**Electronic rope balancer on a floor column, with a jib**

**Who needs it and why**
- Companies that build assembly lines place it beside their machines and hang their own grippers on it. One operator then guides a heavy part by hand while the balancer carries its weight.

**What it must do**
- Carry 125 kg.
- Reach 4 m from the jib's pivot, and pick up loads as near as 1.2 m from it.
- Move the hook's seat from 0.2 m to 1.7 m above the floor.
- Lift a full load at 0.3 m/s or more, following the operator's hand.
- Need a sideways push of 30 N at most, and stay where it is left.
- Hold the load if the power fails. An emergency stop lies within the operator's reach.
- Work two shifts a day, with a lift every minute.

**Where it must fit**
- Concrete floor, 200 mm thick, with no pit. Contact area within 650 × 650 mm.
- Nothing higher than 2.9 m. Total mass 550 kg at most.
- 230 V single phase, 700 W. Protection IP54.
- Rope nip points guarded to ISO 13857.
- Customers' grippers have a 14 mm socket, 27 mm deep, with an M6 cross bolt 17 mm under its upper face. They need a 24 V outlet.

**Volume and cost**
- 150 a year.
- Works cost of 6,000 euros at most, with little money for tooling.

**The maker**
- A mid-sized builder of handling equipment with machining, sheet-metal, welding, paint and assembly shops. Its regular suppliers cover castings, forgings, extrusions, plastics, rubber, springs, gears, heat treatment, plating, 3D printing and electronics.

**Design reasoning**

**What 125 kg at 4 m asks for**

1. **Loads.** I allow 5 kg for hook block, control head and hook, so 130 kg × 9.81 = 1.28 kN hangs from the nose. With estimated link masses of 98 and 34 kg, the shoulder sees 1.28 × 4.0 + 0.96 × 1.0 + 0.33 × 3.0 = 7.1 kNm. The elbow sees 1.28 × 1.95 + 0.33 × 1.0 = 2.8 kNm.

2. **Two undriven links.** A 4 m beam with a trolley would always sweep its full length over the neighbouring machines. Links of 2,050 and 1,950 mm fold instead. At a fold of 149° the hook hangs 1,072 mm from the shoulder.

3. **The hoist sits behind the column head.** On the outer link, a 30 kg hoist at 3 m would add 0.9 kNm, and the operator would have to push its mass about. Behind the head it costs a rope path over both pivots. Its length also matters, because the folded nose passes only about 35 mm behind it.

**A column that hardly leans**

4. **300 × 300 × 6 mm tube.** Strength is no issue: 8 kNm gives 12 MPa. Lean is, because a leaning pivot makes the jib drift. The top turns by 8.0e6 × 2345 / (2.1e5 × 1.02e8) = 0.0009 rad, or 3.8 mm at the nose. A 200 mm tube of the same wall gives 13 mm. A 12 mm wall would add about 125 kg and break the mass limit.

5. **Base.** The 580 mm plate has eight M16 bonded anchors on a 520 mm square. Three of them share 8 kNm / 0.55 m = 14.5 kN.

6. **Links from stock tube.** The inner link is 180 × 100 × 5 mm. Where its haunch ends it carries about 5.7 kNm, or 46 MPa. The haunch carries the forces of two lugs, 290 mm apart, into the tube. The outer link is 140 × 80 × 4 mm. Cast or tapered links would be lighter, but the cost aim favours sawn tube and laser-cut plate.

**Pivots that move easily and stay put**

7. **Taper roller bearings.** The shoulder's bearings lie 339 mm apart: 7.1 / 0.339 = 21 kN each, against 80 kN static. The elbow's lie 174 mm apart and carry 16 kN, so both pivots use the 32009. Plain bushes at a friction of 0.1 would need 2 × 16 kN × 0.1 × 22.5 mm = 72 Nm at the elbow. That is 37 N at the hook, over the limit. A cap under each pin sets the bearings through a shim and stays clear of the lower plate, so the welded spacing doesn't affect the setting.

8. **Rope between twin sheaves.** With one sheave on the pivot's axis, the rope would always turn the link with 638 N × 35 mm = 22 Nm, and it could bend only one way. Instead it runs between two sheaves on a swivelling fairlead, which it turns to the middle of its bend. At full fold its lever is 35 − 40 × cos 74.5° = 24 mm, or 16 Nm. At a right angle it is 7 mm.

9. **A drag brake at each pivot.** A die spring compressed by 10 mm presses a phenolic pad with 10 × 187 = 1,870 N on a track of 44.5 mm radius. At a friction of 0.3 that holds 25 Nm. The price is that an empty rope leans before the jib follows.

**Lifting within 700 W**

10. **Two falls.** Each 4 mm fall carries 638 N, so the 100 mm drum needs 32 Nm. One fall would double the torque at half the drum speed. Its gear wheels would grow from 135 to about 191 mm, and the hoist with them.

11. **Motor and gears.** Two spur stages of 20 to 90 teeth give 20.25 to 1. At 3,000 rpm the hook rises at 0.39 m/s. The motor gives 1.9 × 20.25 × 0.95 = 36.6 Nm at the drum continuously, enough for frequent lifts. An in-line gearbox would widen the hoist: drum, motor, brake and encoder alone need 120 + 164 = 284 mm, against 256 mm over the covers. So the motor lies beside the drum, with one stage outside each side plate.

12. **Holding.** A spring-applied 5 Nm brake on the motor shaft holds 3.2 times the load.

13. **Feeling the hand.** One load cell weighs the hook and another carries only the grip. The grip runs on two ball bushes, so a sideways push doesn't read as a lift command. A sensor allows lifting only while a hand is present.

**Keeping fingers and water out**

14. **Guards.** The falls must swing, so the nose stays open from below. The rope's opening at the hoist, about 21 mm high, also admits fingers. Only height guards these two. With the column's top at 2,135 mm, the nose sheave's underside would lie at 2.515 m, within reach. The top is therefore at 2,365 mm, which puts the underside at 2.745 m, less about 15 mm of sag under full load (column 4, links and pivots 11). For anyone on a step, each pair of sheaves over the pivots turns inside an acetal hood with a slot 7 mm high and 21 mm deep. A plate with a 6 × 20 mm slot shuts the back of the nose.

15. **Hoist enclosure.** A moulded shroud parts the drum's room from the electrics, because the rope's opening can't be sealed. A visor covers that opening.

**How the pieces are made**
- Frame and links: sawn tube and laser-cut plate, welded. Pivot seats are bored after welding, which removes the weld's distortion.
- Pivot pins, countershaft and drum shaft: turned from heat-treated 42CrMo4, then ground.
- Gears: hobbed and case-hardened, with the bore ground last.
- Hoist side plates: 15 mm aluminium, laser-cut, with each plate's bearing seats milled in one set-up.
- Yellow hoist covers: vacuum-formed ABS, whose tool costs far less than a mould of that size.
- Visor, fan cowl and block covers: printed nylon, with no tool.
- Control-head shell, bezels, coil seat and drum shroud: moulded, with draft from their parting lines.
- Bought: motor, brake, encoder, drive, bearings, seals, springs, load cells, slip ring, switches, hook and rope.

**Cables**
- The mains lead rises inside column and head to the hoist.
- One 8 mm cable runs under both links and loops below the elbow, long enough for either fold. From a splitter under the outer link, a 6 mm cable goes on as a coil round the falls, and a slip ring passes its wires to the control head.

**Assembly and service**
1. Anchor the column and bolt on the head.
2. Slide the inner link between the head's plates, drop in the pin from above, and draw up the cap on its shim.
3. Build the hoist on the bench and screw it to the head.
4. Hang the outer link, then fit fairleads, sheaves and guards.
5. Build the hook block and the control head as one unit.
6. Reeve the rope from its anchor in the nose round the block's sheave, back over the nose sheave and past both pivots to the drum. Then set the drag, calibrate and proof-load.

The drag bolts can be reset from behind. With 3 mm of pad wear the spring still gives 1,310 N, or about 17 Nm. That barely exceeds the rope's 16 Nm at full fold, so they must be reset well before then.

**Check against the brief**
- 125 kg: to be tested by proof load. The link tubes see about 46 MPa at most.
- Reach 4 m: met, 4,000 mm. Nearest pick-up 1.2 m: met, 1,072 mm.
- Hook seat from 0.2 to 1.7 m: met, 0.17 to 1.95 m.
- Speed 0.3 m/s: met by calculation, 0.39 m/s.
- Push of 30 N: missed close to the column, and near full reach when pushing straight in or out. With the hook 1.2 m from the shoulder, the drag takes 25 / 1.2 = 21 N, and near the end of the shoulder's swing the loaded rope adds up to 16 / 1.2 = 13 N. At full reach the shoulder's drag takes 6 N across the jib, but beyond about 3.6 m the elbow's drag takes over 30 N in line with it. Seals and bearings add to it. Both drags must become spring-applied brakes that the hand sensor releases, still to be sized with their supply. At 4 m, where the links lie in line, the jib must even then be pushed across before it folds.
- Staying put: to be tested, since it rests on the pad's friction and a level column.
- Holding on power failure: met by calculation, 3.2 times the load. Emergency stop: on the control head, but missed for short operators. It lies 2.03 m high when the hook is at 1.7 m, and they reach only about 1.9 m, so a second stop must be fixed at chest height beside high lifts. Its lead into the stop chain has still to be laid out.
- Two shifts: motor heat and rope life to be tested. The sheaves are only 17.5 rope diameters, so the rope needs regular inspection. The controller counts the lifts and bars further ones at half the rope's tested life. The fatigue life of the links' welds, at about 46 MPa and 960 lifts a day, has still to be worked out before release.
- Floor: about 5 kN per anchor with the jib square to the base, and up to 7 kN at a corner with the jib on the diagonal; the anchors' hold in the 200 mm slab is to be tested. Contact area: met, 580 × 580 mm.
- Height: met, 2,862 mm. Mass: met, about 473 kg by estimate.
- 230 V: met. 700 W: to be tested. Lifting takes 1.28 kN × 0.39 m/s = 500 W before losses, and the 24 V supply up to 50 W more. If the total passes 700 W, the controller must slow full loads: at 0.3 m/s they take 384 W.
- IP54: missed at the slip ring, whose cup is open below, else to be tested, with the seams sealed. A sealed slip ring must replace this one, and a type that fits the cup has still to be found. A soft foam ring closes the 1 mm gap round the grip's moving neck, and a grommet the 10 mm hole for a 4 mm lead in the control head's roof. How much of the hand's force the foam ring keeps from the grip's load cell is to be tested.
- ISO 13857: met by calculation. Under full load the nose sheave's underside lies at 2.745 − 0.015 = 2.73 m, and the hoist's opening at about 2.8 m, both beyond the standard's 2.7 m. The hook block's covers leave each fall a slot 8 mm wide, about 30 mm from the nip, where 20 mm is asked.
- Grippers: fit met, with a 14 mm shaft that fills 26 of the socket's 27 mm, and an M6 cross hole 17 mm down. The 24 V socket shares 0.3 A with the control head, so the buyer must be asked what the grippers draw.
- Cost: not costed. Stock tube, laser-cut plate, vacuum-formed covers and one bearing size for both pivots serve it. The four injection moulds work against it at 150 a year. Before release the whole must be costed, and the moulds compared with printing those parts.

**Next, as the model that follows lacks all this**
1. Before release: size and draw the brakes with their supply, the sealed slip ring, and the second stop with its lead.
2. Also before release: try the brakes at 30 N and the seals under spray, work out the welds' fatigue life, and cost the whole.

design.py (build123d, millimetres) builds the pieces and their assembly, and ends with product, the parts list, where each made piece names the folder of its shop programs. Its other words: bodies: what moves as one, the first standing still; joins: how the copies of a body hold; joints: a tree, each at 0 in the pose drawn; stops: copies that meet at the end of a range; couples: gears, screws, belts and cables; followers: pushed along until they touch; cables: drawn only; order: each copy with the way it comes from, and how far; show: about six seconds of the product at work; stands: false if it is held, hung or bolted down; mounted: what a wall, door or bench holds; carries: the load of its use; yearly: how many are made in a year; spec: the ratings, loads, sizes and flows of such a product; drives: what moves each axis; tools: tool points with their payload. Part 1 of 5:

FILE: design.py
"""Electronic rope balancer, 125 kg, on a floor column with a folding jib of 4 m."""

import functools
import math
from types import SimpleNamespace

from build123d import *


# ---------------------------------------------------------------- column
BASE_W, BASE_T, BASE_R = 580, 20, 30
ANCHOR_AT, ANCHOR_SPARE, ANCHOR_HOLE = 260, 55, 18  # M16 bonded anchors, each with a spare hole beside it
ANCHOR_L = 50  # only the stud above the floor is drawn; 125 more is bonded in the concrete
COLUMN_W, COLUMN_R, COLUMN_TOP = 300, 12, 2365
COLUMN_WALL = 6
GUSSET_H, GUSSET_FOOT, GUSSET_TIP, GUSSET_T = 400, 112, 18, 10
FLANGE_W, FLANGE_T, FLANGE_R, FLANGE_BOLT = 410, 20, 8, 178
CABLE_WAY, GLAND_D = 50, 16  # the mains lead's gland on the flange stands in this hole of the head
INLET_X, INLET_Z, INLET_W, INLET_H, INLET_T = 8, 106, 84, 52, 4
INLET_PORTS = [(-16, 0), (16, 0)]  # main switch and mains socket, M20
INLET_SCREWS = [(x, y) for x in (-35, 35) for y in (-18, 18)]
INLET_WAY_W, INLET_WAY_H, INLET_EARTH = 58, 34, (0, -7)  # switch, socket and earth tag go in wired; the plate is bedded in sealant

# ---------------------------------------------------------------- head
HEAD_Z = COLUMN_TOP + FLANGE_T
HEAD_FLOOR = HEAD_Z + FLANGE_T
HEAD_H, HEAD_W, HEAD_WALL = 385, 124, 10
HEAD_BACK, HEAD_FRONT = -FLANGE_W / 2, 170
HEAD_BACK_W = 184  # the back plate has ears for the hoist
HEAD_TOP_T, HEAD_TOP_W, HEAD_TOP_KINK, HEAD_NOSE_R = 25, 200, 180, 88
HEAD_EDGE_HOLES = (-165, -47, 71)  # M8, for a guard or lifting eyes
SHOULDER_X = 385
BUMPER_T, BUMPER_W, BUMPER_H, BUMPER_Z = 20, 24, 60, 2600
BUMPER_SEAT_T = 15  # the link presses each bumper against this plate
HAND_HOLE_D, HAND_HOLE_Z = 90, 2560  # behind the hoist, to lay the cables
ARM_GLAND_Z = 2490
HOIST_GLANDS = [(-22, 2708), (22, 2708)]  # y, z: mains lead and arm cable

# ---------------------------------------------------------------- links
INNER_L, OUTER_L = 2050, 1950
SHOULDER_POSE, ELBOW_POSE = 132.5, 149
INNER_H, INNER_W, INNER_R, INNER_TOP = 180, 100, 10, 2785
OUTER_H, OUTER_W, OUTER_R, OUTER_TOP = 140, 80, 8, 2765
INNER_WALL, OUTER_WALL = 5, 4
INNER_BOTTOM, OUTER_BOTTOM = INNER_TOP - INNER_H, OUTER_TOP - OUTER_H
END_T = 15  # the plates that close the inner link
ROOT_AT = 125  # from the shoulder to the root plate
LUG_T, LUG_R, LUG_LEVELS = 20, 60, (2462, 2752)
LUG_WAY_AT = 85  # a gland holds the arm cable in the lower lug
HAUNCH_H, HAUNCH_END = 150, 580
CAP_L, CAP_W = 206, 96
FORK_T, FORK_R, FORK_L, FORK_WAIST = 25, 70, 340, 200
FORK_THROAT = 180  # from the elbow to the fork's wall
SPACER_H, SPACER_END = 40, 395
PAD_T, PAD_L, PAD_H, PAD_AT, PAD_Z = 15, 70, 130, 186, 2595  # rubber pads end the fold where the nose still passes 35 behind the hoist
PAD_BACK_T = 30  # each pad, of 70 Shore A, thickens to this along a bevel that the outer link meets flat
BOSS_D, BOSS_L, BOSS_X, BOSS_Z, INNER_BOSS_X = 20, 12, 455, 2695, 1600
INNER_CLIPS = [640 + 330 * k for k in range(4)]
OUTER_CLIPS = [365 + 280 * k for k in range(5)]
CLIP_REACH, CLIP_T, ARM_CABLE = 12, 1.2, 8

# ---------------------------------------------------------------- pivots
# A link's post holds two taper roller bearings back to back, on a pin that slides in from above. A cap under the pin draws the cones together,
# as far as the shims between cap and pin allow. The cap stays clear of the lower plate, so the plates' spacing doesn't touch the setting.
TAPER = SimpleNamespace(bore=45, od=75, wide=20, cup=15.5)  # taper roller bearing 32009: 80 kN static, against 20 kN at the shoulder
POST_D, POST_BORE, POST_GAP, PULLER_D, PULLER_L = 90, 50, 3, 67, 6  # a puller's claws reach behind each cup
SEAL_W, SEAL_GAP, PIN_COLLAR, PIN_FIT, JOURNAL_FIT = 8, 2, 55, 0.06, 0.02
SEAL_LEAD_D, SEAL_LEAD_L = 51, 5  # the seals' lips face outward, so air and old grease pass out under them; pin and cap enter them on this cone
PIN_HEAD_D, PIN_HEAD_T, PIN_SCREW_R, PIN_RECESS = 80, 6, 34, 5
PIVOT_CAP_D, PIVOT_CAP_T, PIVOT_CAP_GAP, PIVOT_SCREW_R, SHIM_T, SHIM_BORE = 120, 14, 2, 11, 1, 35
CONE_BACK = SEAL_W + SEAL_GAP  # from the post's end
CUP_BACK = CONE_BACK + TAPER.wide
SHOULDER = SimpleNamespace(low=HEAD_Z, floor=HEAD_FLOOR, roof=HEAD_FLOOR + HEAD_H, high=HEAD_FLOOR + HEAD_H + HEAD_TOP_T)  # the faces of the two plates
ELBOW = SimpleNamespace(low=INNER_BOTTOM - SPACER_H - FORK_T, floor=INNER_BOTTOM - SPACER_H, roof=INNER_TOP, high=INNER_TOP + FORK_T)
for pivot in (SHOULDER, ELBOW):
    pivot.foot, pivot.post_l = pivot.floor + POST_GAP, pivot.roof - pivot.floor - 2 * POST_GAP
    pivot.cap = pivot.low - PIVOT_CAP_GAP  # the level of the cap's floor
PRESS, BEARING_PRESS, PLASTIC_PRESS, SLIDE = 0.03, 0.01, 0.08, 0.05  # on the diameter
# The drag brake holds 25 N m on its post's turned track; the loaded rope turns a folded link with 16 N m at most. 3 of wear leave it 17 N m.
TRACK_D, TRACK_L = POST_D - 1, 45
DRAG_L, DRAG_W, DRAG_H, DRAG_AXIS, DRAG_GAP, DRAG_BORE, DRAG_PLAY = 66, 70, 48, 30, 6, 25.4, 0.2
DRAG_PAD_L, DRAG_DISC_T, DRAG_BOLT, DRAG_CAP_T, DRAG_SCREWS = 30, 5, 30, 12, [(-24, 0), (24, 0)]
DRAG_SPRING_D, DRAG_SPRING_BORE, DRAG_SPRING_FREE, DRAG_SPRING_L = 25, 12.5, 44, 34  # die spring ISO 10243, 187 N/mm: 1870 N as fitted
DRAG_PIN_D, DRAG_PIN_L, DRAG_PIN_AT, DRAG_SLOT_FLOOR = 4, 8, 8, 10  # a pin in a slot keeps the pad's hollow upright

# ---------------------------------------------------------------- rope and sheaves
ROPE, SHEAVE_PITCH, SHEAVE_D, SHEAVE_W, SHEAVE_LIP, SHEAVE_FLANK = 4, 70, 78, 16, 2, 30
TWIN_Y = 40  # the rope passes each pivot between two sheaves, on a fairlead that it turns to the middle of its bend
BUSH_D, BUSH_BORE, BUSH_COLLAR = 17, 8.2, 5
BUSH_SPIGOT = 11.96  # with its zinc it is 0.02 under the 6201 bearing's bore
FOOT_D, FOOT_H, FOOT_PILOT, FOOT_SUNK = 24, 3.5, 16, 3  # a twin sheave's foot is let into the fairlead, and leaves the rope no way under the sheave
FAIRLEAD_T, FAIRLEAD_W, FAIRLEAD_PIN, FAIRLEAD_HEAD, FAIRLEAD_HEAD_T, FAIRLEAD_LIFT = 12, 40, 20, 28, 2.7, 0.3
SLIP_D, SLIP_T = 60, 1  # the washer under the fairlead
GUARD_GAP, GUARD_WALL, GUARD_ROOF, GUARD_LIP, GUARD_R = 1.5, 3.5, 3, 6, 35  # a guard shuts in each pair of twin sheaves, and swivels with them
GUARD_SLOT, GUARD_SLOT_Z, GUARD_DEEP = 7, -0.5, 21  # the rope's slot keeps fingers from the nips (ISO 13857: up to 8 wide, 20 deep); it lies low, as the rope falls toward drum and nose
GUARD_POST_W, GUARD_TOP_EDGE, GUARD_LOW_EDGE = 70, 2.5, 1  # the two posts that bridge the slot stand outside the rope's sweep
GUARD_SPIGOT, GUARD_HOLE, GUARD_WASHER = 14, 14.4, (8.4, 24, 2)  # the upper bushes locate the guard; each twin screw tightens on steel, and its washer holds the guard's roof
BORE_CIRCLIP = SimpleNamespace(groove=33.7, slot=1.3, t=1.2, b=3.2, lug=5.4, hole=2.5, gap=6.6)  # DIN 472 32 x 1.2
SWIVEL_CIRCLIP = SimpleNamespace(groove=11.5, slot=1.1, t=1, b=1.8, lug=3.3, hole=1.7, gap=3.3)  # DIN 471 12 x 1
DRUM_CIRCLIP = SimpleNamespace(groove=28.6, slot=1.6, t=1.5, b=3.5, lug=5, hole=2, gap=4.8)  # DIN 471 30 x 1.5

# ---------------------------------------------------------------- nose; x from the hook's line
NOSE_AT, NOSE_PLATE_T, NOSE_PLATE_W, NOSE_PLATE_Z, NOSE_PLATE_H = -180, 20, 96, 2652, 136
NOSE_ARCH_W, NOSE_ARCH_H = 56, 36
STUB_L, STUB_H, STUB_WALL, STUB_R, STUB_TOP = 75, 40, 3, 5, 2733
NOSE_T, NOSE_BEND, NOSE_R, NOSE_END, NOSE_TOP, BAND_H = 5, 6, 65, 5, 2837, 40
FLARE_AT, FLARE_ANGLE = -58, 40
CHEEK_HEEL, CHEEK_CREST = 42, -85  # height of the cheek's rear edge; where its slope meets the lid
NOSE_SLOT_W, NOSE_SLOT_L = 6, 20  # a plate shuts the nose's back, and its slot for the rope keeps fingers from the nip (ISO 13857: up to 6 wide, 10 deep)
NOSE_SHEAVE_X, NOSE_SHEAVE_Z = -SHEAVE_PITCH, 2784  # a boss under the lid keeps the rope in its groove
AXLE_BOSS_L = OUTER_W / 2 - NOSE_T - 5 - BUSH_COLLAR
NOSE_SHIM_BORE, NOSE_SHIM_D, NOSE_SHIM_T = 9, 15, 1  # the sheave and its bushes slide between the welded cheeks with this play, which DIN 988 shims then fill to 0.1
ANCHOR_PLATE_T, ANCHOR_PLATE_R, ANCHOR_PLATE_BACK, ANCHOR_DROP = 10, 56, -12, 25
ANCHOR_SCREWS = [(28, -36), (28, 36)]
SLEEVE_D, SLEEVE_SEAT, SLEEVE_SUNK = 15, 15.2, 3  # the anchor plate's two spacer sleeves stand in seats
BELL_D, BELL_FLANGE, BELL_FLANGE_T, BELL_THROAT, BELL_ANGLE, FERRULE_L = 20, 26, 8, 6, 30, 16  # the dead end leans over a flare of the sheaves' radius
FERRULE_D, FERRULE_SEAT, FERRULE_SUNK = 10, 10.2, 5  # the rope's ferrule stands in a cup of the bell mouth's flange
BUFFER_D, BUFFER_L, BUFFER_ANGLE, BUFFER_Z = 20, 8, 60, 2812
SWITCH_W, SWITCH_L, SWITCH_T, SWITCH_HEAD, SWITCH_HOLES = 30, 50, 16, 18, [(-10, 15), (10, 15)]  # both position switches
LIMIT_AT, LIMIT_ARM, LIMIT_DROOP, LIMIT_ROLLER = (4, -40), 62, 60, 16  # the block lifts the lever and opens the switch 32 under the nose sheave; it stops in 22
SPLITTER_X, SPLITTER_W, SPLITTER_T, SPLITTER_PORT, PLUG_D, PLUG_L = 1620, 40, 22, 11, 15, 45  # under the outer link
COIL_CLIP_ANGLE, COIL_CLIP_DROP, STUB_CLIP_AT = -35, 30, (-130, 0)  # two clips take the coil's weight off its plug
COIL_D, COIL_CABLE, SWITCH_CABLE = 100, 6, 5
COIL_TOP, COIL_PITCHES = 2726, (70, 64, 58, 52, 48, 46, 42, 30, 20, 20, 20, 22, 28, 26, 24, 18, 12, 8)

# ---------------------------------------------------------------- hoist; u forward from the head's back, v up from its bottom, z to the near side
HOIST_Z, HOIST_IN, PLATE_T = 2478, 70, 15
HOIST_OUT = HOIST_IN + PLATE_T
HOIST_REAR, HOIST_STEP, HOIST_WAIST, HOIST_ROOF, HOIST_TOP = -375, -250, 140, 360, 384
HOIST_BACKS = [(-140, HOIST_TOP, 40), (-208, HOIST_TOP, 30), (-235, HOIST_ROOF, 20), (HOIST_REAR, HOIST_ROOF, 16),
               (HOIST_REAR, HOIST_WAIST, 14), (HOIST_STEP, HOIST_WAIST, 20), (HOIST_STEP, 27, 25), (-223, 0, 25)]
HOIST_BROW = 332  # height of the side plates at the head
COVER_FRONT, COVER_BROW = -45, 349
PLATE_OUTLINE = [(0, 0), (0, HOIST_BROW), *HOIST_BACKS]
COVER_OUTLINE = [(COVER_FRONT, 0, 28), (COVER_FRONT, COVER_BROW, 20), *HOIST_BACKS]
COVER_PANEL = [(-59, 14, 16), (-59, 339, 14), (-143, 370, 26), (-195, 370, 16), (-224, 344, 14), (-224, 22, 14), (-214, 14, 14)]
COVER_LOW, COVER_HIGH, COVER_WALL, COVER_DRAFT, PANEL_DRAFT, COVER_EDGE = 33, 43, 3, 4, 20, 7
GASKET_W, GASKET_T, COVER_GAP = 6, 4, 2.7  # the cover squeezes its foam gasket by a third
WINDOW_AT, WINDOW_W, WINDOW_H, WINDOW_R, LID_LAP, LID_T = (-278, 254), 82, 172, 8, 5, 1.5
HIGH_POSTS, LOW_POSTS = [(-80, 320), (-80, 36), (-204, 44)], [(-350, 330), (-360, 154)]  # the covers' screws
HOIST_SCREWS = (50, 170, 290)  # v of the screws into the head
SKIN_T, SKIN_BEND, SKIN_IN, SKIN_SEAM = 2, 6, 3, 286
BAR_W, BAR_SCREW = 15, 45
BAR_SEAT, BAR_SEAT_DEEP, BAR_SPIGOT_L = 12, 4.5, 4  # each cross bar has a spigot in both side plates
LOCATING_BARS, BAR_SEAT_WIDE = (0, 3), 12.5  # the two bars that lie furthest apart fit their seats, and so line up the bearings; the others have play
FAN_AT, FAN_W, FAN_T, FAN_HOLES = (88, 35), 50, 15, 40  # v, z
COWL_W, COWL_H, COWL_OUT, COWL_WALL = 58, 80, 38, 2
MAT_T, MAT_LAP = 6, 4  # filter mats over the air's way in and out
ROPE_SLOT_U, ROPE_SLOT_L, ROPE_SLOT_W = -60, 44, 104
VISOR_FROM, VISOR_TO, VISOR_TOP, VISOR_WALL, VISOR_FOOT = -92, -26, 362, 2, 10  # keeps drips out of the rope slot
MODULE, PINION_Z, WHEEL_Z, BACKLASH, PINION_W, WHEEL_W = 1.5, 20, 90, 0.1, 20, 18
STAGE, TRAIN_ANGLE = MODULE * (PINION_Z + WHEEL_Z) / 2, 36
MOTOR_AT = (-313, 200)
COUNTER_AT, DRUM_AT = [(MOTOR_AT[0] + k * STAGE * math.cos(math.radians(TRAIN_ANGLE)), MOTOR_AT[1] + k * STAGE * math.sin(math.radians(TRAIN_ANGLE))) for k in (1, 2)]
MOTOR_W, MOTOR_L, MOTOR_SPIGOT, MOTOR_PCD, MOTOR_FLANGE, MOTOR_WAY = 80, 100, 70, 90, 8, 36  # 80 mm servo frame
BRAKE_D, BRAKE_L, BRAKE_PCD, ENCODER_D, ENCODER_L = 87, 42, 72, 38, 22
PINION_BORE, WHEEL_BORE, JOURNAL, SHAFT_D = 14, 24, 25, 30
KEYS = {PINION_BORE: (5, 5, 16, 3, 2.3), WHEEL_BORE: (8, 7, 20, 4, 3.3), SHAFT_D: (8, 7, 40, 4, 3.3)}  # DIN 6885: width, height, length, depth in shaft and hub; the drum wheel's bears 73 MPa under the rated load
SEAT_D, SEAT_W, SEAT_LIP, END_FLOAT = 47, 12, 43, 0.6  # sealed ball bearing 6005; the near seats are deeper by the float
WHEEL_HUB_D, WHEEL_HUB_L, WHEEL_HUB_FACE = 40, 5, 34  # the hub clamps its bearing's inner ring
WHEEL_L = WHEEL_HUB_L + WHEEL_W
PINION_AT, WHEEL_AT = HOIST_OUT + 1, HOIST_IN + SEAT_W  # the gears' inner faces
PINION_WASHER_D, WHEEL_WASHER_D, GEAR_WASHER_T = 24, 32, 4
WHEEL_HOLES_R, WHEEL_HOLES_D = 42, 25
# Each stage runs in a closed case, bedded in sealant on its side plate and filled for life with 100 g of NLGI 0 gear grease
CASE_WHEEL_R, CASE_PINION_R, CASE_WALL, CASE_H, CASE_LID, CASE_BOSS, CASE_BLEND = 71, 23, 5, 28, 2.5, 6, 8
CASE_WHEEL_ANGLES, CASE_PINION_ANGLE, CASE_SCREW_OUT = (35, 115), 128, 6
CASE_RELIEF_D, CASE_RELIEF = 30, 1  # the lid is relieved over the pinion's washer, which floats with its shaft
DRUM_PITCH_D, DRUM_D, DRUM_RIM, DRUM_L, DRUM_FLANGE, DRUM_RELIEF = 100, 99, 104, 120, 5, 7.5
DRUM_HOLLOW, DRUM_HUB, DRUM_COLLAR = 76, 50, 38
GROOVE_LEAD, GROOVE_D, GROOVE_TURNS, GROOVE_START, DEAD_TURNS = 4.5, 4.2, 22, 270, 3  # round groove, left-handed
# The shroud lies 1 over the rope all round the drum, and with its tray and fin parts the rope's room from the electrics
SHROUD_BORE, SHROUD_WALL, SHROUD_SUNK, SHROUD_PLAY, SHROUD_MOUTH = 106, 3.5, 2, 0.25, (45, 86)
TRAY_V, TRAY_END, TRAY_T, SHROUD_SCREW, SHROUD_BOSS, SHROUD_DRAFT = 252, -4, 3.5, (-24, 254), 14, 0.6
SLACK_AT, SLACK_ARM, SLACK_RISE, SLACK_ROD, SLACK_ROD_L = (-72, 326), 50, 32, 4, 96  # a sprung rod lies on the rope with 1 N, and sinks when that goes slack
DRIVE_AT, RESISTOR_AT, SUPPLY_AT, FILTER_AT, CONTACTOR_AT, EARTH_AT = (-100, 120), (-200, 110), (-55, 110), (-160, 100), (-208, 150), (-50, 200)
BOND_Z, BOND_ATS = 30, {"belly": (-56, 36), "hood": (-300, 326)}  # each sheet is earthed by a strap from here on the board plate
DRIVE_HOLES = [(x, y) for x in (-50, 50) for y in (-79, 79)]
TAB_HOLES, SUPPLY_HOLES = [(0, -42), (0, 42)], [(0, -27.5), (0, 27.5)]
BOARD_T, BOARD_AT, BOARD_W, BOARD_H, BOARD_LIFT = 1.6, (-138, 124), 124, 104, 8
BOARD_HOLES = [(x, y) for x in (-57, 57) for y in (-47, 47)]
WIRE_WINDOW_AT, WIRE_WINDOW_D, LINER_WALL = (-130, 205), 44, 3
BOARD_PLUGS, BOARD_PLUG_Y = {"fan": -47, "brake": -36.5, "supply": -24, "arm": 2, "slack": 25, "drive": 41}, 44  # along the board's upper edge
CONTACTOR_PLUG = (-54, 30)  # on its rear edge

# ---------------------------------------------------------------- hook block; z from its sheave's axle
BLOCK_Z = 2223
BLOCK_W, BLOCK_T, BLOCK_TOP, BLOCK_BOTTOM, BLOCK_WALL = 88, 56, 44, -69, 2
BLOCK_CHEEK_T, BLOCK_CHEEK_R = 4, 16
YOKE_L, YOKE_W, YOKE_H, YOKE_TOP, YOKE_SCREW = 58, 32, 28, -42, 21
THRUST_BORE, THRUST_D, THRUST_H, THRUST_BALL, SWIVEL_HEAD_D, SWIVEL_HEAD_H = 12, 26, 9, 4.762, 22, 5  # thrust bearing 51101
RING_D, RING_L, RING_SCREW = 33, 36, 21  # slip ring
SEAT_CUP_D, SEAT_RIM_D, SEAT_H, SEAT_RIM_H, SEAT_WALL = 84, 104, 66, 22, 3
BLOCK_COVER_SCREWS, BLOCK_COVER_SEAT = [(-13, -28), (13, -28)], 4
SWIVEL_THREAD, SWIVEL_LIFT, SPANNER_HOLES = 45, 0.3, [(-7, 0), (7, 0)]
SPANNER_W, SPANNER_H = 44, 8  # a spanner reaches the swivel's lock nut through this gap in the seat's rim

# ---------------------------------------------------------------- control head, grip and hook; z from the head's underside
HANDLE_Z, HANDLE_H, HANDLE_W, SHELL_WALL = 1976, 106, 116, 3.5
HANDLE_HIGH, HANDLE_LOW, STEP_FROM, STEP_TO = 67, 52, 36, 56  # half the length above and below the step
BEZEL_T, BEZEL_LAP, BEZEL_R, BEZEL_RIM = 20, 2, 14, 15
BEZEL_WALL, BEZEL_FLOOR, BEZEL_REBATE, BEZEL_BOSS, SHELL_PARTING, DRAFT = 3.5, 4.2, 1.5, 22, -19, 0.6
PANEL_T, PANEL_W, PANEL_H, PANEL_BEND = 2, 102, 94, 3
PANEL_SCREWS = [(y, z) for y in (-45, 45) for z in (12, HANDLE_H - 12)]
STOP_AT, DISPLAY_AT, DISPLAY_W, DISPLAY_H = (-22, 78), (18, 74), 36, 18
KEY_ATS = [(-26, 22), (26, 22)]
SOCKET_Z, CLIP_SCREW_Z = 76, 40
HANDLE_BOARD_X, HANDLE_BOARD_Z, HANDLE_BOARD_W, HANDLE_BOARD_H = -22, HANDLE_H / 2, 100, 62
HANDLE_BOARD_HOLES = [(y, z) for y in (-45, 45) for z in (-26, 26)]
HANDLE_PLUGS = {"bus": (34, 19), "display": (34, 3.5), "right key": (34, -7), "grip": (34, -20), "hand": (-12, -26),
                "stop": (-34, 21), "weight": (-34, 7), "left key": (-34, -4), "tool": (-34, -17)}
HUB_D, HUB_H, HUB_SCREW, HUB_BOSS_D, HUB_BOSS_H = 50, 14, 19, 22, 4  # the boss lifts the lock nut over the shell's roof
LIMITER_D, LIMITER_L, LIMITER_FLANGE, LIMITER_FLANGE_T = 6, 3, 9, 1.2  # the hub's screws tighten on steel sleeves, whose flanges hold the shell's roof
LIMITER_HOLE, LIMITER_SPOT = 6.1, 9.5  # the drafted roof is spot-faced to the sleeves' length
CELL_H, CELL_W, CELL_T, CELL_THREAD = 50, 50, 20, 14
GRIP_CELL_X, GRIP_CELL_Z, GRIP_CELL_H, GRIP_CELL_W, GRIP_CELL_T, GRIP_CELL_THREAD = 19, 11.5, 19, 16.5, 6.7, 4.5  # the grip's cell stands on the grip and hangs from the hub
HANGER_SEAT = 8.5  # of the hub, under the head of the hanger's screw
HOOK_SHAFT_D, GRIP_PIN_D, GRIP_PIN_L, GRIP_PIN_Z, GRIP_SLOT_DEEP = 14, 4, 32, 8, 7  # the pin takes the hand's twist
GRIP_D, GRIP_CORE, GRIP_NECK, GRIP_FLANGE, GRIP_TOP, GRIP_BOTTOM, GRIP_FLANGE_T, GRIP_GUARD_T = 30, 26, 46, 54, -4, -137, 6, 3
GRIP_BORE, GRIP_STRETCH, GRIP_BUSH_D, GRIP_BUSH_L = 16, 1, 21, 28  # the grip runs on two ball bushes, so that a push on the jib doesn't reach its cell
SENSOR_AT, SENSOR_D, SENSOR_L = (13.4, -13.4), 5, 28  # it looks down along the grip, which only commands the lift while a hand is seen
COUPLING_TOP, COUPLING_H, COUPLING_D, COUPLING_TIP, COUPLING_FLATS, COUPLING_BOLT, COUPLING_DEEP = -140, 44, 38, 24, 34, 17, 27
HOOK_SCREW_Z = -35  # the set screw that locks the hook
HOOK_TURN, HOOK_DROP, HOOK_BOWL = 35, 49, 15  # the bowl's middle under the coupling, and its radius
# The drum's grooves hold 2800 of lift. On this column the rope is cut to end the lift with the hook 150 above the floor: its 11 working turns then lie in
# the middle of the drum, within 4 degrees of the groove at any swing. The encoder ends the lift 255 under LIFT_UP, where the final limit switch opens.
LIFT_UP, LIFT_DOWN = 475, 1555

# The screws of the hoist's sheets and units and all earth screws clamp too little to stretch, so each has a ribbed lock washer; earth tags lie on a bare spot
LOCK_BORE, LOCK_D, LOCK_T = 4.3, 7, 0.5  # DIN 9250 S 4, drawn pressed flat; the other screws in metal have a locking patch
PITCH = {3: 0.5, 4: 0.7, 5: 0.8, 6: 1, 8: 1.25, 12: 1.75, 16: 2}  # metric coarse
CLEAR = {3: 3.4, 4: 4.5, 5: 5.5, 6: 6.6, 8: 9, 12: 13.5}  # clearance holes
UP, DOWN = (Align.CENTER, Align.CENTER, Align.MIN), (Align.CENTER, Align.CENTER, Align.MAX)
X, Y, Z = Vector(1, 0, 0), Vector(0, 1, 0), Vector(0, 0, 1)


# ================================================================ helpers
def at(x, y, z, up=Z, along=None):
    """A place whose z axis points up, and whose x axis points along."""
    return Location(Plane(origin=(x, y, z), x_dir=along, z_dir=up))


def polar(r, angle, centre=(0, 0)):
    return centre[0] + r * math.cos(math.radians(angle)), centre[1] + r * math.sin(math.radians(angle))


def outline(points, plane=Plane.XY):
    """A sketch through corners (x, y); a third number rounds the corner or, if negative, chamfers it."""
    area = sum(a[0] * b[1] - b[0] * a[1] for a, b in zip(points, [*points[1:], points[0]]))
    with BuildSketch(plane) as sketch:
        Polygon(*[p[:2] for p in (points if area > 0 else points[::-1])], align=None)
        for x, y, size in [p for p in points if len(p) > 2 and p[2]]:
            corner = sketch.vertices().sort_by_distance((x, y, 0))[0]
            fillet(corner, size) if size > 0 else chamfer(corner, -size)
    return sketch.sketch


def section(*points):
    """Half the section of a round piece, as (diameter, z) corners."""
    return outline([(p[0] / 2, *p[1:]) for p in points], Plane.XZ)


def turn_at(a, b, c):
    """Degrees by which the way from a over b to c turns left."""
    u, v = Vector(b[0] - a[0], b[1] - a[1]), Vector(c[0] - b[0], c[1] - b[1])
    return math.degrees(math.atan2(u.cross(v).Z, u.dot(v)))


def inset(points, by, closed=True):
    """The corners moved to the left of their way, with their radii."""
    out = []
    for k, p in enumerate(points):
        before, after = points[k - 1], points[(k + 1) % len(points)]
        first, last = not closed and k == 0, not closed and k == len(points) - 1
        a, b = (p, after) if first else (before, p)
        turn = 0 if first or last else turn_at(before, p, after)
        x, y = polar(by / math.cos(math.radians(turn / 2)), math.degrees(math.atan2(b[1] - a[1], b[0] - a[0])) + turn / 2 + 90, p)
        out.append((x, y, p[2] - math.copysign(1, turn) * by if len(p) > 2 else 0))
    return out


def strip(path, thick, plane=Plane.XY):
    """The section of a bent sheet that lies to the left of path; a corner's third number is its inside radius."""
    face = [path[0], *[(*p[:2], p[2] + thick * (turn_at(a, p, b) > 0)) for a, p, b in zip(path, path[1:], path[2:])], path[-1]]
    return outline(face + inset(face, thick, closed=False)[::-1], plane)


def hollow_section(w, h, wall, r):
    """A rectangular tube's section across x."""
    with BuildSketch(Plane.YZ) as sketch:
        RectangleRounded(w, h, r)
        RectangleRounded(w - 2 * wall, h - 2 * wall, r - wall, mode=Mode.SUBTRACT)
    return sketch.sketch


def nosed(corners, centre, r):
    """A plate that is symmetric about x: its corners on the +y side, then tangents to a round end."""
    x, y = corners[-1][:2]
    angle = math.degrees(math.atan2(y, x - centre) - math.acos(r / math.hypot(x - centre, y)))
    side = [*corners, polar(r, angle, (centre, 0))]
    with BuildSketch() as sketch:
        add(outline([(p[0], -p[1], *p[2:]) for p in side] + side[::-1]))
        with Locations((centre, 0)):
            Circle(r)
    return sketch.sketch


def holes(places, d, depth, z=0):
    """Holes downward from each place; a place may be (x, y) on the level z."""
    with Locations(*[p if isinstance(p, Location) else (*p, z) for p in places]):
        Cylinder(d / 2, depth, align=DOWN, mode=Mode.SUBTRACT)


def blind_threads(places, d, depth, z=0):
    """Blind tapped holes: the thread, and the core hole two pitches deeper."""
    holes(places, d, depth, z)
    holes(places, round(d - PITCH[d] + 0.01, 1), depth + 2 * PITCH[d], z)


def countersinks(places, d, depth, z=0):
    """Clearance holes for ISO 10642 screws."""
    holes(places, CLEAR[d], depth, z)
    with Locations(*[p if isinstance(p, Location) else (*p, z) for p in places]):
        Cone(d / 2, 1.12 * d, 0.62 * d, align=DOWN, mode=Mode.SUBTRACT)


def shifted(points, centre):
    return [(centre[0] + x, centre[1] + y) for x, y in points]


def keyseat(d, z):
    """The seat of a DIN 6885 key on the +x side of a shaft along z."""
    wide, _, long, deep, _ = KEYS[d]
    with BuildSketch(Plane((d / 2 - deep, 0, z), Z, X)) as sketch:
        SlotOverall(long, wide)
    extrude(sketch.sketch, amount=deep + 1, mode=Mode.SUBTRACT)


def keyway(d, z, long):
    """The keyway on the +x side of a bore, from z upward."""
    wide, _, _, _, deep = KEYS[d]
    with Locations((0, 0, z)):
        Box(d / 2 + deep, wide, long, align=(Align.MIN, Align.CENTER, Align.MIN), mode=Mode.SUBTRACT)


# ================================================================ column
ANCHORS = [(x, y) for x in (-ANCHOR_AT, 0, ANCHOR_AT) for y in (-ANCHOR_AT, 0, ANCHOR_AT) if x or y]
SPARE_HOLES = [tuple(Vector(x + ANCHOR_SPARE, -ANCHOR_AT).rotate(Axis.Z, a))[:2] for x in (-ANCHOR_AT, 0) for a in (0, 90, 180, 270)]
FLANGE_BOLTS = [(x, y) for x in (-FLANGE_BOLT, 0, FLANGE_BOLT) for y in (-FLANGE_BOLT, FLANGE_BOLT)]
COLUMN_CORNER = (COLUMN_W / 2 - COLUMN_R) * math.sqrt(2) + COLUMN_R


def make_base_plate():
    with BuildPart() as plate:
        with BuildSketch():
            RectangleRounded(BASE_W, BASE_W, BASE_R)
        extrude(amount=BASE_T)
        holes(ANCHORS + SPARE_HOLES, ANCHOR_HOLE, BASE_T, BASE_T)
    return plate.part


def make_column():
    """Square tube along x, from the base plate up; the inlet is on its -y side."""
    def on_side(points):
        return [at(INLET_Z - BASE_T + z, -COLUMN_W / 2, -INLET_X - x, -Y) for x, z in points]
    with BuildPart() as column:
        extrude(hollow_section(COLUMN_W, COLUMN_W, COLUMN_WALL, COLUMN_R), amount=COLUMN_TOP - BASE_T)
        with BuildSketch(Plane(on_side([(0, 0)])[0].position, X, -Y)):
            RectangleRounded(INLET_WAY_H, INLET_WAY_W, 6)
        extrude(amount=-COLUMN_WALL, mode=Mode.SUBTRACT)
        holes(on_side(INLET_SCREWS), 5, COLUMN_WALL)
    return column.part


def make_gusset():
    with BuildPart() as gusset:
        extrude(outline([(0, 12), (12, 0), (GUSSET_FOOT, 0), (GUSSET_TIP, GUSSET_H), (0, GUSSET_H)]), amount=GUSSET_T)  # the heel clears the column's weld
    return gusset.part


def make_column_flange():
    with BuildPart() as flange:
        with BuildSketch():
            RectangleRounded(FLANGE_W, FLANGE_W, FLANGE_R)
            Circle(GLAND_D / 2, mode=Mode.SUBTRACT)
        extrude(amount=FLANGE_T)
        holes(FLANGE_BOLTS, CLEAR[12], FLANGE_T, FLANGE_T)
    return flange.part


def make_inlet_plate():
    with BuildPart() as plate:
        with BuildSketch():
            RectangleRounded(INLET_W, INLET_H, 5)
        extrude(amount=INLET_T)
        holes(INLET_PORTS, 20, INLET_T, INLET_T)
        holes(INLET_SCREWS, CLEAR[5], INLET_T, INLET_T)
        holes([INLET_EARTH], 4, INLET_T, INLET_T)
    return plate.part


# ================================================================ head
PIN_SCREWS = [polar(PIN_SCREW_R, a) for a in (45, 135, 225, 315)]
PIVOT_SCREWS = [polar(PIVOT_SCREW_R, a) for a in (0, 120, 240)]


def make_head_base():
    half = FLANGE_W / 2
    with BuildPart() as plate:
        extrude(nosed([(-half, half, FLANGE_R), (half, half, FLANGE_R)], SHOULDER_X, HEAD_NOSE_R), amount=FLANGE_T)
        holes([(0, 0)], CABLE_WAY, FLANGE_T, FLANGE_T)
        holes(FLANGE_BOLTS, CLEAR[12], FLANGE_T, FLANGE_T)
        holes([(SHOULDER_X, 0)], PIN_COLLAR, FLANGE_T, FLANGE_T)
    return plate.part


def make_head_top():
    half = HEAD_TOP_W / 2
    with BuildPart() as plate:
        extrude(nosed([(HEAD_BACK, half, FLANGE_R), (HEAD_TOP_KINK, half)], SHOULDER_X, HEAD_NOSE_R), amount=HEAD_TOP_T)
        holes([(SHOULDER_X, 0)], PIN_COLLAR, HEAD_TOP_T, HEAD_TOP_T)
        holes(shifted(PIN_SCREWS, (SHOULDER_X, 0)), 5, HEAD_TOP_T, HEAD_TOP_T)
        blind_threads([at(x, side * half, HEAD_TOP_T / 2, side * Y) for x in HEAD_EDGE_HOLES for side in (-1, 1)], 8, 16)
    return plate.part


def make_head_side():
    with BuildPart() as plate:
        Box(HEAD_FRONT - HEAD_BACK - HEAD_WALL, HEAD_H, HEAD_WALL, align=Align.MIN)
    return plate.part


def make_head_front():
    with BuildPart() as plate:
        Box(HEAD_W - 2 * HEAD_WALL, HEAD_H, HEAD_WALL, align=(Align.CENTER, Align.MIN, Align.MIN))
        holes([(0, ARM_GLAND_Z - HEAD_FLOOR)], GLAND_D, HEAD_WALL, HEAD_WALL)
    return plate.part


def make_head_back():
    with BuildPart() as plate:
        Box(HEAD_BACK_W, HEAD_H, HEAD_WALL, align=(Align.CENTER, Align.MIN, Align.MIN))
        holes([(y, z - HEAD_FLOOR) for y, z in HOIST_GLANDS], GLAND_D, HEAD_WALL, HEAD_WALL)
        holes([(0, HAND_HOLE_Z - HEAD_FLOOR)], HAND_HOLE_D, HEAD_WALL, HEAD_WALL)
        holes([(side * (HOIST_IN + PLATE_T / 2), HOIST_Z + v - HEAD_FLOOR) for v in HOIST_SCREWS for side in (-1, 1)], CLEAR[8], HEAD_WALL, HEAD_WALL)
    return plate.part


def make_bumper():
    with BuildPart() as bumper:
        Box(BUMPER_W, BUMPER_H, BUMPER_T, align=UP)
    return bumper.part


def make_bumper_seat():
    with BuildPart() as seat:
        Box(HEAD_W - 2 * BUMPER_W, BUMPER_H, BUMPER_SEAT_T, align=UP)
    return seat.part


# ================================================================ pivots
def make_pivot_pin(pivot):
    """Its head lies on the upper plate at z = 0; the collar fills that plate's bore, carries the seal and bears on the upper cone."""
    collar, journal = PIN_COLLAR - PIN_FIT, TAPER.bore - JOURNAL_FIT
    cone, end = pivot.roof - POST_GAP - CONE_BACK - pivot.high, pivot.cap + SHIM_T - pivot.high
    with BuildPart() as pin:
        revolve(section((0, end), (journal, end, -1), (journal, cone), (SEAL_LEAD_D, cone), (collar, cone + SEAL_LEAD_L), (collar, 0),
                        (PIN_HEAD_D, 0, -0.5), (PIN_HEAD_D, PIN_HEAD_T, -0.5), (FAIRLEAD_PIN, PIN_HEAD_T, -0.5), (FAIRLEAD_PIN, PIN_HEAD_T - PIN_RECESS), (0, PIN_HEAD_T - PIN_RECESS)), Axis.Z)
        blind_threads([(0, 0)], 8, 16, PIN_HEAD_T - PIN_RECESS)  # for the fairlead, and for a lifting eye
        countersinks(PIN_SCREWS, 5, PIN_HEAD_T, PIN_HEAD_T)
        blind_threads([at(x, y, end, -Z) for x, y in PIVOT_SCREWS], 8, 22)
    return pin.part


def make_pivot_cap(pivot):
    """Its floor lies on z = 0; the sleeve fills the lower plate's bore, carries the seal and bears on the lower cone."""
    sleeve, cone = PIN_COLLAR - PIN_FIT, pivot.foot + CONE_BACK - pivot.cap
    with BuildPart() as cap:
        revolve(section((0, -PIVOT_CAP_T), (PIVOT_CAP_D, -PIVOT_CAP_T, -1), (PIVOT_CAP_D, 0, -0.5), (sleeve, 0), (sleeve, cone - SEAL_LEAD_L), (SEAL_LEAD_D, cone),
                        (TAPER.bore + JOURNAL_FIT, cone, -0.5), (TAPER.bore + JOURNAL_FIT, 0), (0, 0)), Axis.Z)
        screws = [at(x, y, -PIVOT_CAP_T, -Z) for x, y in PIVOT_SCREWS]
        holes(screws, CLEAR[8], PIVOT_CAP_T)
        holes(screws, 14, 6)
    return cap.part


def make_post(pivot):
    """The drag brake's track is at its foot; the nipple, on the -x side, greases both bearings along the pin."""
    top = pivot.post_l
    seat = [(TAPER.od - PRESS, 0, -1), (TAPER.od - PRESS, CUP_BACK), (PULLER_D, CUP_BACK), (PULLER_D, CUP_BACK + PULLER_L), (POST_BORE, CUP_BACK + PULLER_L)]
    with BuildPart() as post:
        revolve(section((TRACK_D, 0, -1), (TRACK_D, TRACK_L), (POST_D, TRACK_L + 1), (POST_D, top, -1), *[(d, top - z, *rest) for d, z, *rest in seat], *seat[::-1]), Axis.Z)
        holes([at(-POST_D / 2, 0, top / 2, -X)], 6, (POST_D - POST_BORE) / 2 + 1)
    return post.part


def make_shoulder_pin():
    return make_pivot_pin(SHOULDER)


def make_elbow_pin():
    return make_pivot_pin(ELBOW)


def make_shoulder_cap():
    return make_pivot_cap(SHOULDER)


def make_elbow_cap():
    return make_pivot_cap(ELBOW)


def make_shoulder_post():
    return make_post(SHOULDER)


def make_elbow_post():
    return make_post(ELBOW)


def make_drag_block():
    """Guide of the drag brake, loaded from its back; its face lies on z = 0, and it stands on its -y side."""
    with BuildPart() as block:
        with Locations((0, -DRAG_AXIS, 0)):
            Box(DRAG_W, DRAG_H, DRAG_L, align=(Align.CENTER, Align.MIN, Align.MAX))
        holes([(0, 0)], DRAG_BORE, DRAG_L)
        holes([at(0, DRAG_H - DRAG_AXIS, -DRAG_PIN_AT, Y)], DRAG_PIN_D, DRAG_H - DRAG_AXIS)
        blind_threads([at(x, y, -DRAG_L, -Z) for x, y in DRAG_SCREWS], 8, 16)
    return block.part


def make_drag_cap():
    with BuildPart() as cap:
        with BuildSketch():
            RectangleRounded(DRAG_W, 2 * (DRAG_H - DRAG_AXIS), 4)
        extrude(amount=DRAG_CAP_T)
        holes([(0, 0)], 12, DRAG_CAP_T, DRAG_CAP_T)
        countersinks(DRAG_SCREWS, 8, DRAG_CAP_T, DRAG_CAP_T)
    return cap.part


def make_drag_pad():
    """Its face is hollowed to the post's track, which it meets at z = 0; the post's axis runs along y."""
    d = DRAG_BORE - DRAG_PLAY
    with BuildPart() as pad:
        revolve(section((0, -DRAG_PAD_L), (d, -DRAG_PAD_L, -0.5), (d, 2), (0, 2)), Axis.Z)
        with Locations(at(0, 0, TRACK_D / 2, Y)):
            Cylinder(TRACK_D / 2, 2 * d, mode=Mode.SUBTRACT)
        with Locations((0, DRAG_SLOT_FLOOR, 0)):
            Box(DRAG_PIN_D + 0.2, d, 2 * DRAG_PAD_L, align=(Align.CENTER, Align.MIN, Align.CENTER), mode=Mode.SUBTRACT)
    return pad.part


def make_drag_disc():
    with BuildPart() as disc:
        revolve(section((0, 0), (DRAG_BORE - DRAG_PLAY, 0, -0.2), (DRAG_BORE - DRAG_PLAY, DRAG_DISC_T, -0.2), (0, DRAG_DISC_T)), Axis.Z)
    return disc.part


def make_sheave():
    """Rope sheave about its middle plane, with a lip under its 6201 bearing and a circlip over it."""
    low, flank, seat = -5 - SHEAVE_LIP, 4, 32 - PLASTIC_PRESS
    floor = SHEAVE_PITCH - ROPE
    with BuildPart() as sheave:
        revolve(section((28, low), (SHEAVE_D, low, -0.5), (SHEAVE_D, low + SHEAVE_W, -0.5), (seat, low + SHEAVE_W, -0.5), (seat, -5), (28, -5)), Axis.Z)
        holes([(0, 0)], BORE_CIRCLIP.groove, BORE_CIRCLIP.slot, 5 + BORE_CIRCLIP.slot)
        with BuildSketch(Plane.XZ):
            with BuildLine():
                lean = SHEAVE_FLANK
                left, right = [polar(ROPE / 2 + 0.2, 180 + side * (90 - lean), (floor / 2 + ROPE / 2 + 0.2, 0)) for side in (-1, 1)]
                ThreePointArc(left, (floor / 2, 0), right)
                Polyline(right, polar(2 * flank, -lean, right), polar(2 * flank, lean, left), left)
            make_face()
        revolve(axis=Axis.Z, mode=Mode.SUBTRACT)
    return sheave.part


def make_bush(collar):
    """One of the two halves of a sheave's axle: collar from z = 0, then the spigot in the bearing."""
    with BuildPart() as bush:
        revolve(section((BUSH_BORE, 0), (BUSH_D, 0, -0.3), (BUSH_D, collar, -0.3), (BUSH_SPIGOT, collar), (BUSH_SPIGOT, collar + 4.8, -0.3), (BUSH_BORE, collar + 4.8)), Axis.Z)
    return bush.part


def make_short_bush():
    return make_bush(BUSH_COLLAR)


def make_nose_bush():
    return make_bush(OUTER_W / 2 - NOSE_T - NOSE_SHIM_T - 5)


def make_block_bush():
    return make_bush(YOKE_W / 2 - 5)


def make_twin_foot():
    """The lower half of a twin sheave's axle: its pilot lies under z = 0, its wide collar on the fairlead."""
    pilot, low = FOOT_PILOT - SLIDE, 0.2 - FOOT_SUNK
    with BuildPart() as foot:
        revolve(section((BUSH_BORE, low), (pilot, low, -0.3), (pilot, 0), (FOOT_D, 0, -0.3), (FOOT_D, FOOT_H - 0.8, -0.3), (BUSH_D, FOOT_H - 0.8), (BUSH_D, FOOT_H),
                        (BUSH_SPIGOT, FOOT_H), (BUSH_SPIGOT, FOOT_H + 4.8, -0.3), (BUSH_BORE, FOOT_H + 4.8)), Axis.Z)
    return foot.part


def make_twin_bush():
    """The upper half of a twin sheave's axle: the spigot for the guard lies under z = 0, then come the collar and the spigot in the bearing."""
    with BuildPart() as bush:
        add(make_short_bush())
        revolve(section((BUSH_BORE, -GUARD_ROOF), (GUARD_SPIGOT, -GUARD_ROOF, -0.5), (GUARD_SPIGOT, 0), (BUSH_BORE, 0)), Axis.Z)
    return bush.part


TWIN_AXLES = [(0, -TWIN_Y), (0, TWIN_Y)]


def make_fairlead():
    with BuildPart() as plate:
        with BuildSketch():
            SlotCenterToCenter(2 * TWIN_Y, FAIRLEAD_W, rotation=90)
        extrude(amount=FAIRLEAD_T)
        holes([(0, 0)], FAIRLEAD_PIN, FAIRLEAD_T, FAIRLEAD_T)
        holes([(0, 0)], FAIRLEAD_HEAD + 1, FAIRLEAD_HEAD_T + FAIRLEAD_LIFT, FAIRLEAD_T)
        holes(TWIN_AXLES, 8, FAIRLEAD_T, FAIRLEAD_T)
        holes(TWIN_AXLES, FOOT_PILOT, FOOT_SUNK, FAIRLEAD_T)
    return plate.part

FAIRLEAD_TOP = SLIP_T + FAIRLEAD_T


def make_fairlead_pin():
    """Its end is let into the pivot pin's head, under z = 0, and its own head into the fairlead."""
    d, neck = FAIRLEAD_PIN - SLIDE, FAIRLEAD_TOP - FAIRLEAD_HEAD_T
    with BuildPart() as pin:
        revolve(section((0, -PIN_RECESS), (d, -PIN_RECESS, -0.5), (d, neck), (FAIRLEAD_HEAD, neck, -0.3), (FAIRLEAD_HEAD, FAIRLEAD_TOP, -0.5), (0, FAIRLEAD_TOP)), Axis.Z)
        countersinks([(0, 0)], 8, FAIRLEAD_TOP + PIN_RECESS, FAIRLEAD_TOP)
    return pin.part


def make_fairlead_washer():
    with BuildPart() as washer:
        Cylinder(SLIP_D / 2, SLIP_T, align=UP)
        Hole(FAIRLEAD_PIN / 2 + 0.2)
    return washer.part


GUARD_LOW, GUARD_SEAT = GUARD_SLOT_Z - GUARD_SLOT / 2 - GUARD_LIP, 5 + BUSH_COLLAR  # from the twin sheaves' middle plane
GUARD_TOP, GUARD_ROOM, GUARD_WAIST = GUARD_SEAT + GUARD_ROOF, SHEAVE_D + 2 * GUARD_GAP, FAIRLEAD_W + 2 * GUARD_GAP
GUARD_W, GUARD_L = SHEAVE_D + 2 * GUARD_DEEP, 2 * TWIN_Y + GUARD_ROOM + 2 * GUARD_WALL


def make_twin_guard():
    """Hood over a pair of twin sheaves, about their middle plane. It drops over them and the fairlead; the rope passes along x, and sweeps the slot to either side."""
    with BuildPart() as guard:
        with BuildSketch(Plane.XY.offset(GUARD_LOW)):
            RectangleRounded(GUARD_W, GUARD_L, GUARD_R)
        extrude(amount=GUARD_TOP - GUARD_LOW)
        chamfer(guard.edges().group_by(Axis.Z)[-1], GUARD_TOP_EDGE)
        chamfer(guard.edges().group_by(Axis.Z)[0], GUARD_LOW_EDGE)
        with BuildSketch(Plane.XY.offset(GUARD_LOW)):
            Rectangle(GUARD_WAIST, 2 * TWIN_Y)
            with Locations(*TWIN_AXLES):
                Circle(GUARD_ROOM / 2)
        extrude(amount=GUARD_SEAT - GUARD_LOW, mode=Mode.SUBTRACT)
        with BuildSketch(Plane.XY.offset(GUARD_SLOT_Z)):
            Rectangle(GUARD_W, GUARD_L)
            Rectangle(GUARD_POST_W, GUARD_L, mode=Mode.SUBTRACT)
            Rectangle(GUARD_POST_W, 2 * TWIN_Y)
        extrude(amount=GUARD_SLOT / 2, both=True, mode=Mode.SUBTRACT)
        holes(TWIN_AXLES, GUARD_HOLE, GUARD_ROOF, GUARD_TOP)
    return guard.part


# ================================================================ inner link; tubes lie along x from the link's pivot
TUBE_FROM, TUBE_TO = ROOT_AT + END_T, INNER_L - FORK_THROAT - END_T


def make_inner_tube():
    with BuildPart() as tube:
        extrude(hollow_section(INNER_W, INNER_H, INNER_WALL, INNER_R).moved(Pos(TUBE_FROM, 0, 0)), amount=TUBE_TO - TUBE_FROM)
        holes([at(x, CLIP_REACH, -INNER_H / 2, -Z) for x in INNER_CLIPS], 4, INNER_WALL)
    return tube.part


def make_haunch():
    with BuildPart() as tube:
        extrude(hollow_section(INNER_W, HAUNCH_H, INNER_WALL, INNER_R).moved(Pos(TUBE_FROM, 0, 0)), amount=HAUNCH_END)
        split(bisect_by=Plane((HAUNCH_END - HAUNCH_H / 2, 0, 0), z_dir=Z - X))
    return tube.part


def make_haunch_cap():
    with BuildPart() as plate:
        Box(CAP_L, CAP_W, INNER_WALL, align=UP)
    return plate.part


def make_root_plate():
    with BuildPart() as plate:
        with BuildSketch():
            RectangleRounded(INNER_W, INNER_H + HAUNCH_H, INNER_R, align=(Align.CENTER, Align.MIN))
        extrude(amount=END_T)
    return plate.part


def make_lug():
    with BuildPart() as lug:
        extrude(nosed([(-ROOT_AT, INNER_W / 2 - 5)], 0, LUG_R), amount=LUG_T)
        holes([(0, 0)], POST_D + 0.4, LUG_T, LUG_T)
        holes([(-LUG_WAY_AT, 0)], GLAND_D, LUG_T, LUG_T)
    return lug.part


def make_fork_plate():
    with BuildPart() as plate:
        extrude(nosed([(-FORK_L, INNER_W / 2 - INNER_R, 10), (-FORK_WAIST, FORK_R, 40)], 0, FORK_R), amount=FORK_T)
        holes([(0, 0)], PIN_COLLAR, FORK_T, FORK_T)
        holes(PIN_SCREWS, 5, FORK_T, FORK_T)
    return plate.part


def make_fork_wall():
    with BuildPart() as plate:
        Box(INNER_W, INNER_H + SPACER_H, END_T, align=(Align.CENTER, Align.MIN, Align.MIN))
    return plate.part


def make_fork_spacer():
    """Flat bar along x, from the fork's wall back to its mitred end."""
    with BuildPart() as bar:
        Box(SPACER_END, INNER_W, SPACER_H, align=(Align.MIN, Align.CENTER, Align.CENTER))
        split(bisect_by=Plane((SPACER_END - FORK_THROAT - END_T - SPACER_H / 2, 0, 0), z_dir=Z - X))
    return bar.part


def pad_section():
    """The fold pad's corners (x, z); its bevel, at +x, lies along the folded outer link."""
    half, bevel = PAD_L / 2, (PAD_BACK_T - PAD_T) / math.tan(math.radians(180 - FOLD))
    return [(-half, 0), (half, 0), (half, PAD_T), (half - bevel, PAD_BACK_T), (-half, PAD_BACK_T)]


def make_fold_pad():
    with BuildPart() as pad:
        extrude(outline(pad_section(), Plane.XZ), amount=PAD_H / 2, both=True)
    return pad.part


# ================================================================ outer link
OUTER_FROM = round(math.sqrt((POST_D / 2) ** 2 - (OUTER_W / 2 - OUTER_WALL) ** 2), 1)  # its side walls meet the post here
OUTER_TO = OUTER_L + NOSE_AT
CHEEK_FROM = NOSE_AT + NOSE_PLATE_T
FLARE_OUT = NOSE_R - OUTER_W / 2
FLARE_TO = FLARE_AT + FLARE_OUT / math.tan(math.radians(FLARE_ANGLE))
CHEEK_PATH = [(CHEEK_FROM, 0), (FLARE_AT, 0, NOSE_BEND), (FLARE_TO, FLARE_OUT, NOSE_BEND), (NOSE_END, FLARE_OUT)]
CHEEK_CUT = (6, 32)  # along the flare, its lower edge rises between these
SPLITTER_HOLES = [(-10, -14), (-10, 14)]
COIL_CLIP_AT = polar(COIL_D / 2 - CLIP_REACH, COIL_CLIP_ANGLE)


def make_outer_tube():
    corner = NOSE_PLATE_Z - OUTER_BOTTOM
    with BuildPart() as tube:
        extrude(hollow_section(OUTER_W, OUTER_H, OUTER_WALL, OUTER_R).moved(Pos(OUTER_FROM, 0, 0)), amount=OUTER_TO - OUTER_FROM)
        Cylinder(POST_D / 2, OUTER_H, mode=Mode.SUBTRACT)
        split(bisect_by=Plane((OUTER_TO - corner, 0, -OUTER_H / 2), z_dir=Z - X))
        holes([at(x, CLIP_REACH, -OUTER_H / 2, -Z) for x in OUTER_CLIPS], 4, OUTER_WALL)
        holes([at(SPLITTER_X + x, y, -OUTER_H / 2, -Z) for x, y in SPLITTER_HOLES], 4, OUTER_WALL)
    return tube.part


def make_boss():
    with BuildPart() as boss:
        revolve(section((0, 0), (BOSS_D, 0), (BOSS_D, BOSS_L, -1), (0, BOSS_L)), Axis.Z)
    return boss.part


def make_axle_boss():
    """Takes the thread of the nose sheave's axle."""
    with BuildPart() as boss:
        revolve(section((0, 0), (BOSS_D, 0), (BOSS_D, AXLE_BOSS_L, -1), (0, AXLE_BOSS_L)), Axis.Z)
        blind_threads([(0, 0)], 8, 14, AXLE_BOSS_L)
    return boss.part


def make_nose_plate():
    half, arch = NOSE_PLATE_W / 2, NOSE_ARCH_W / 2
    with BuildPart() as plate:
        extrude(outline([(-half, 0, 2), (-arch, 0, 2), (-arch, NOSE_ARCH_H, 10), (arch, NOSE_ARCH_H, 10), (arch, 0, 2), (half, 0, 2),
                         (half, NOSE_PLATE_H, 5), (-half, NOSE_PLATE_H, 5)]), amount=NOSE_PLATE_T)
    return plate.part


def make_nose_stub():
    with BuildPart() as tube:
        extrude(hollow_section(OUTER_W, STUB_H, STUB_WALL, STUB_R), amount=STUB_L)
        holes([at(STUB_CLIP_AT[0] - CHEEK_FROM, STUB_CLIP_AT[1], -STUB_H / 2, -Z)], 4, STUB_WALL)
    return tube.part


def make_right_cheek():
    """Side of the nose: its inner face on z = 0, its lower edge on y = 0, flared toward +z."""
    high = NOSE_TOP - STUB_TOP
    flare = Plane((FLARE_AT, 0, 0), X.rotate(Axis.Y, -FLARE_ANGLE), Z.rotate(Axis.Y, -FLARE_ANGLE))
    with BuildPart() as cheek:
        extrude(strip(CHEEK_PATH, NOSE_T, Plane.XZ), amount=-high)
        extrude(outline([(CHEEK_FROM, CHEEK_HEEL), (CHEEK_CREST, high), (CHEEK_FROM, high)]), amount=NOSE_T, mode=Mode.SUBTRACT)
        extrude(outline([(CHEEK_CUT[0], 0), (100, 0), (100, high - BAND_H), (CHEEK_CUT[1], high - BAND_H)], flare), amount=50, both=True, mode=Mode.SUBTRACT)
    return cheek.part


def make_left_cheek():
    with BuildPart() as cheek:
        add(make_right_cheek())
        holes([(NOSE_SHEAVE_X, NOSE_SHEAVE_Z - STUB_TOP)], CLEAR[8], NOSE_T, NOSE_T)
        mirror(about=Plane.YZ, mode=Mode.REPLACE)
    return cheek.part


BACK_SLOPE = math.degrees(math.atan2(NOSE_TOP - STUB_TOP - CHEEK_HEEL, CHEEK_CREST - CHEEK_FROM))  # of the cheeks' rear edges


def make_nose_back():
    """Lies between the cheeks, flush with their rear edges: its outer face on z = 0, rising along x from the nose plate to the lid."""
    slope = math.radians(BACK_SLOPE)
    rope = (NOSE_SHEAVE_Z + SHEAVE_PITCH / 2 - STUB_TOP - CHEEK_HEEL + NOSE_T / 2 * math.cos(slope)) / math.sin(slope)  # it crosses the plate's middle here
    with BuildPart() as plate:
        with BuildSketch():
            Rectangle(math.floor((CHEEK_CREST - CHEEK_FROM) / math.cos(slope)), OUTER_W - 2 * NOSE_T, align=(Align.MIN, Align.CENTER))
            with Locations((round(rope), 0)):
                RectangleRounded(NOSE_SLOT_L, NOSE_SLOT_W, 2, mode=Mode.SUBTRACT)
        extrude(amount=-NOSE_T)
    return plate.part


BUFFER_PLACE = at(*polar(NOSE_R, BUFFER_ANGLE), BUFFER_Z - NOSE_TOP + BAND_H, (*polar(1, BUFFER_ANGLE), 0))  # on the band


def make_nose_band():
    with BuildPart() as band:
        with BuildSketch():
            Circle(NOSE_R)
            Circle(NOSE_R - NOSE_T, mode=Mode.SUBTRACT)
            split(bisect_by=Plane.YZ)
        extrude(amount=BAND_H)
        holes([BUFFER_PLACE], 5, NOSE_T + 0.5)
    return band.part


def make_nose_lid():
    narrow, wide = OUTER_W / 2 - 2, NOSE_R - 2  # the weld lies in the step
    with BuildPart() as lid:
        extrude(nosed([(CHEEK_CREST, narrow), (FLARE_AT - 1, narrow, 6), (FLARE_TO - 1, wide, 6)], NOSE_END, wide), amount=NOSE_T)
        holes(ANCHOR_SCREWS, CLEAR[8], NOSE_T, NOSE_T)
    return lid.part
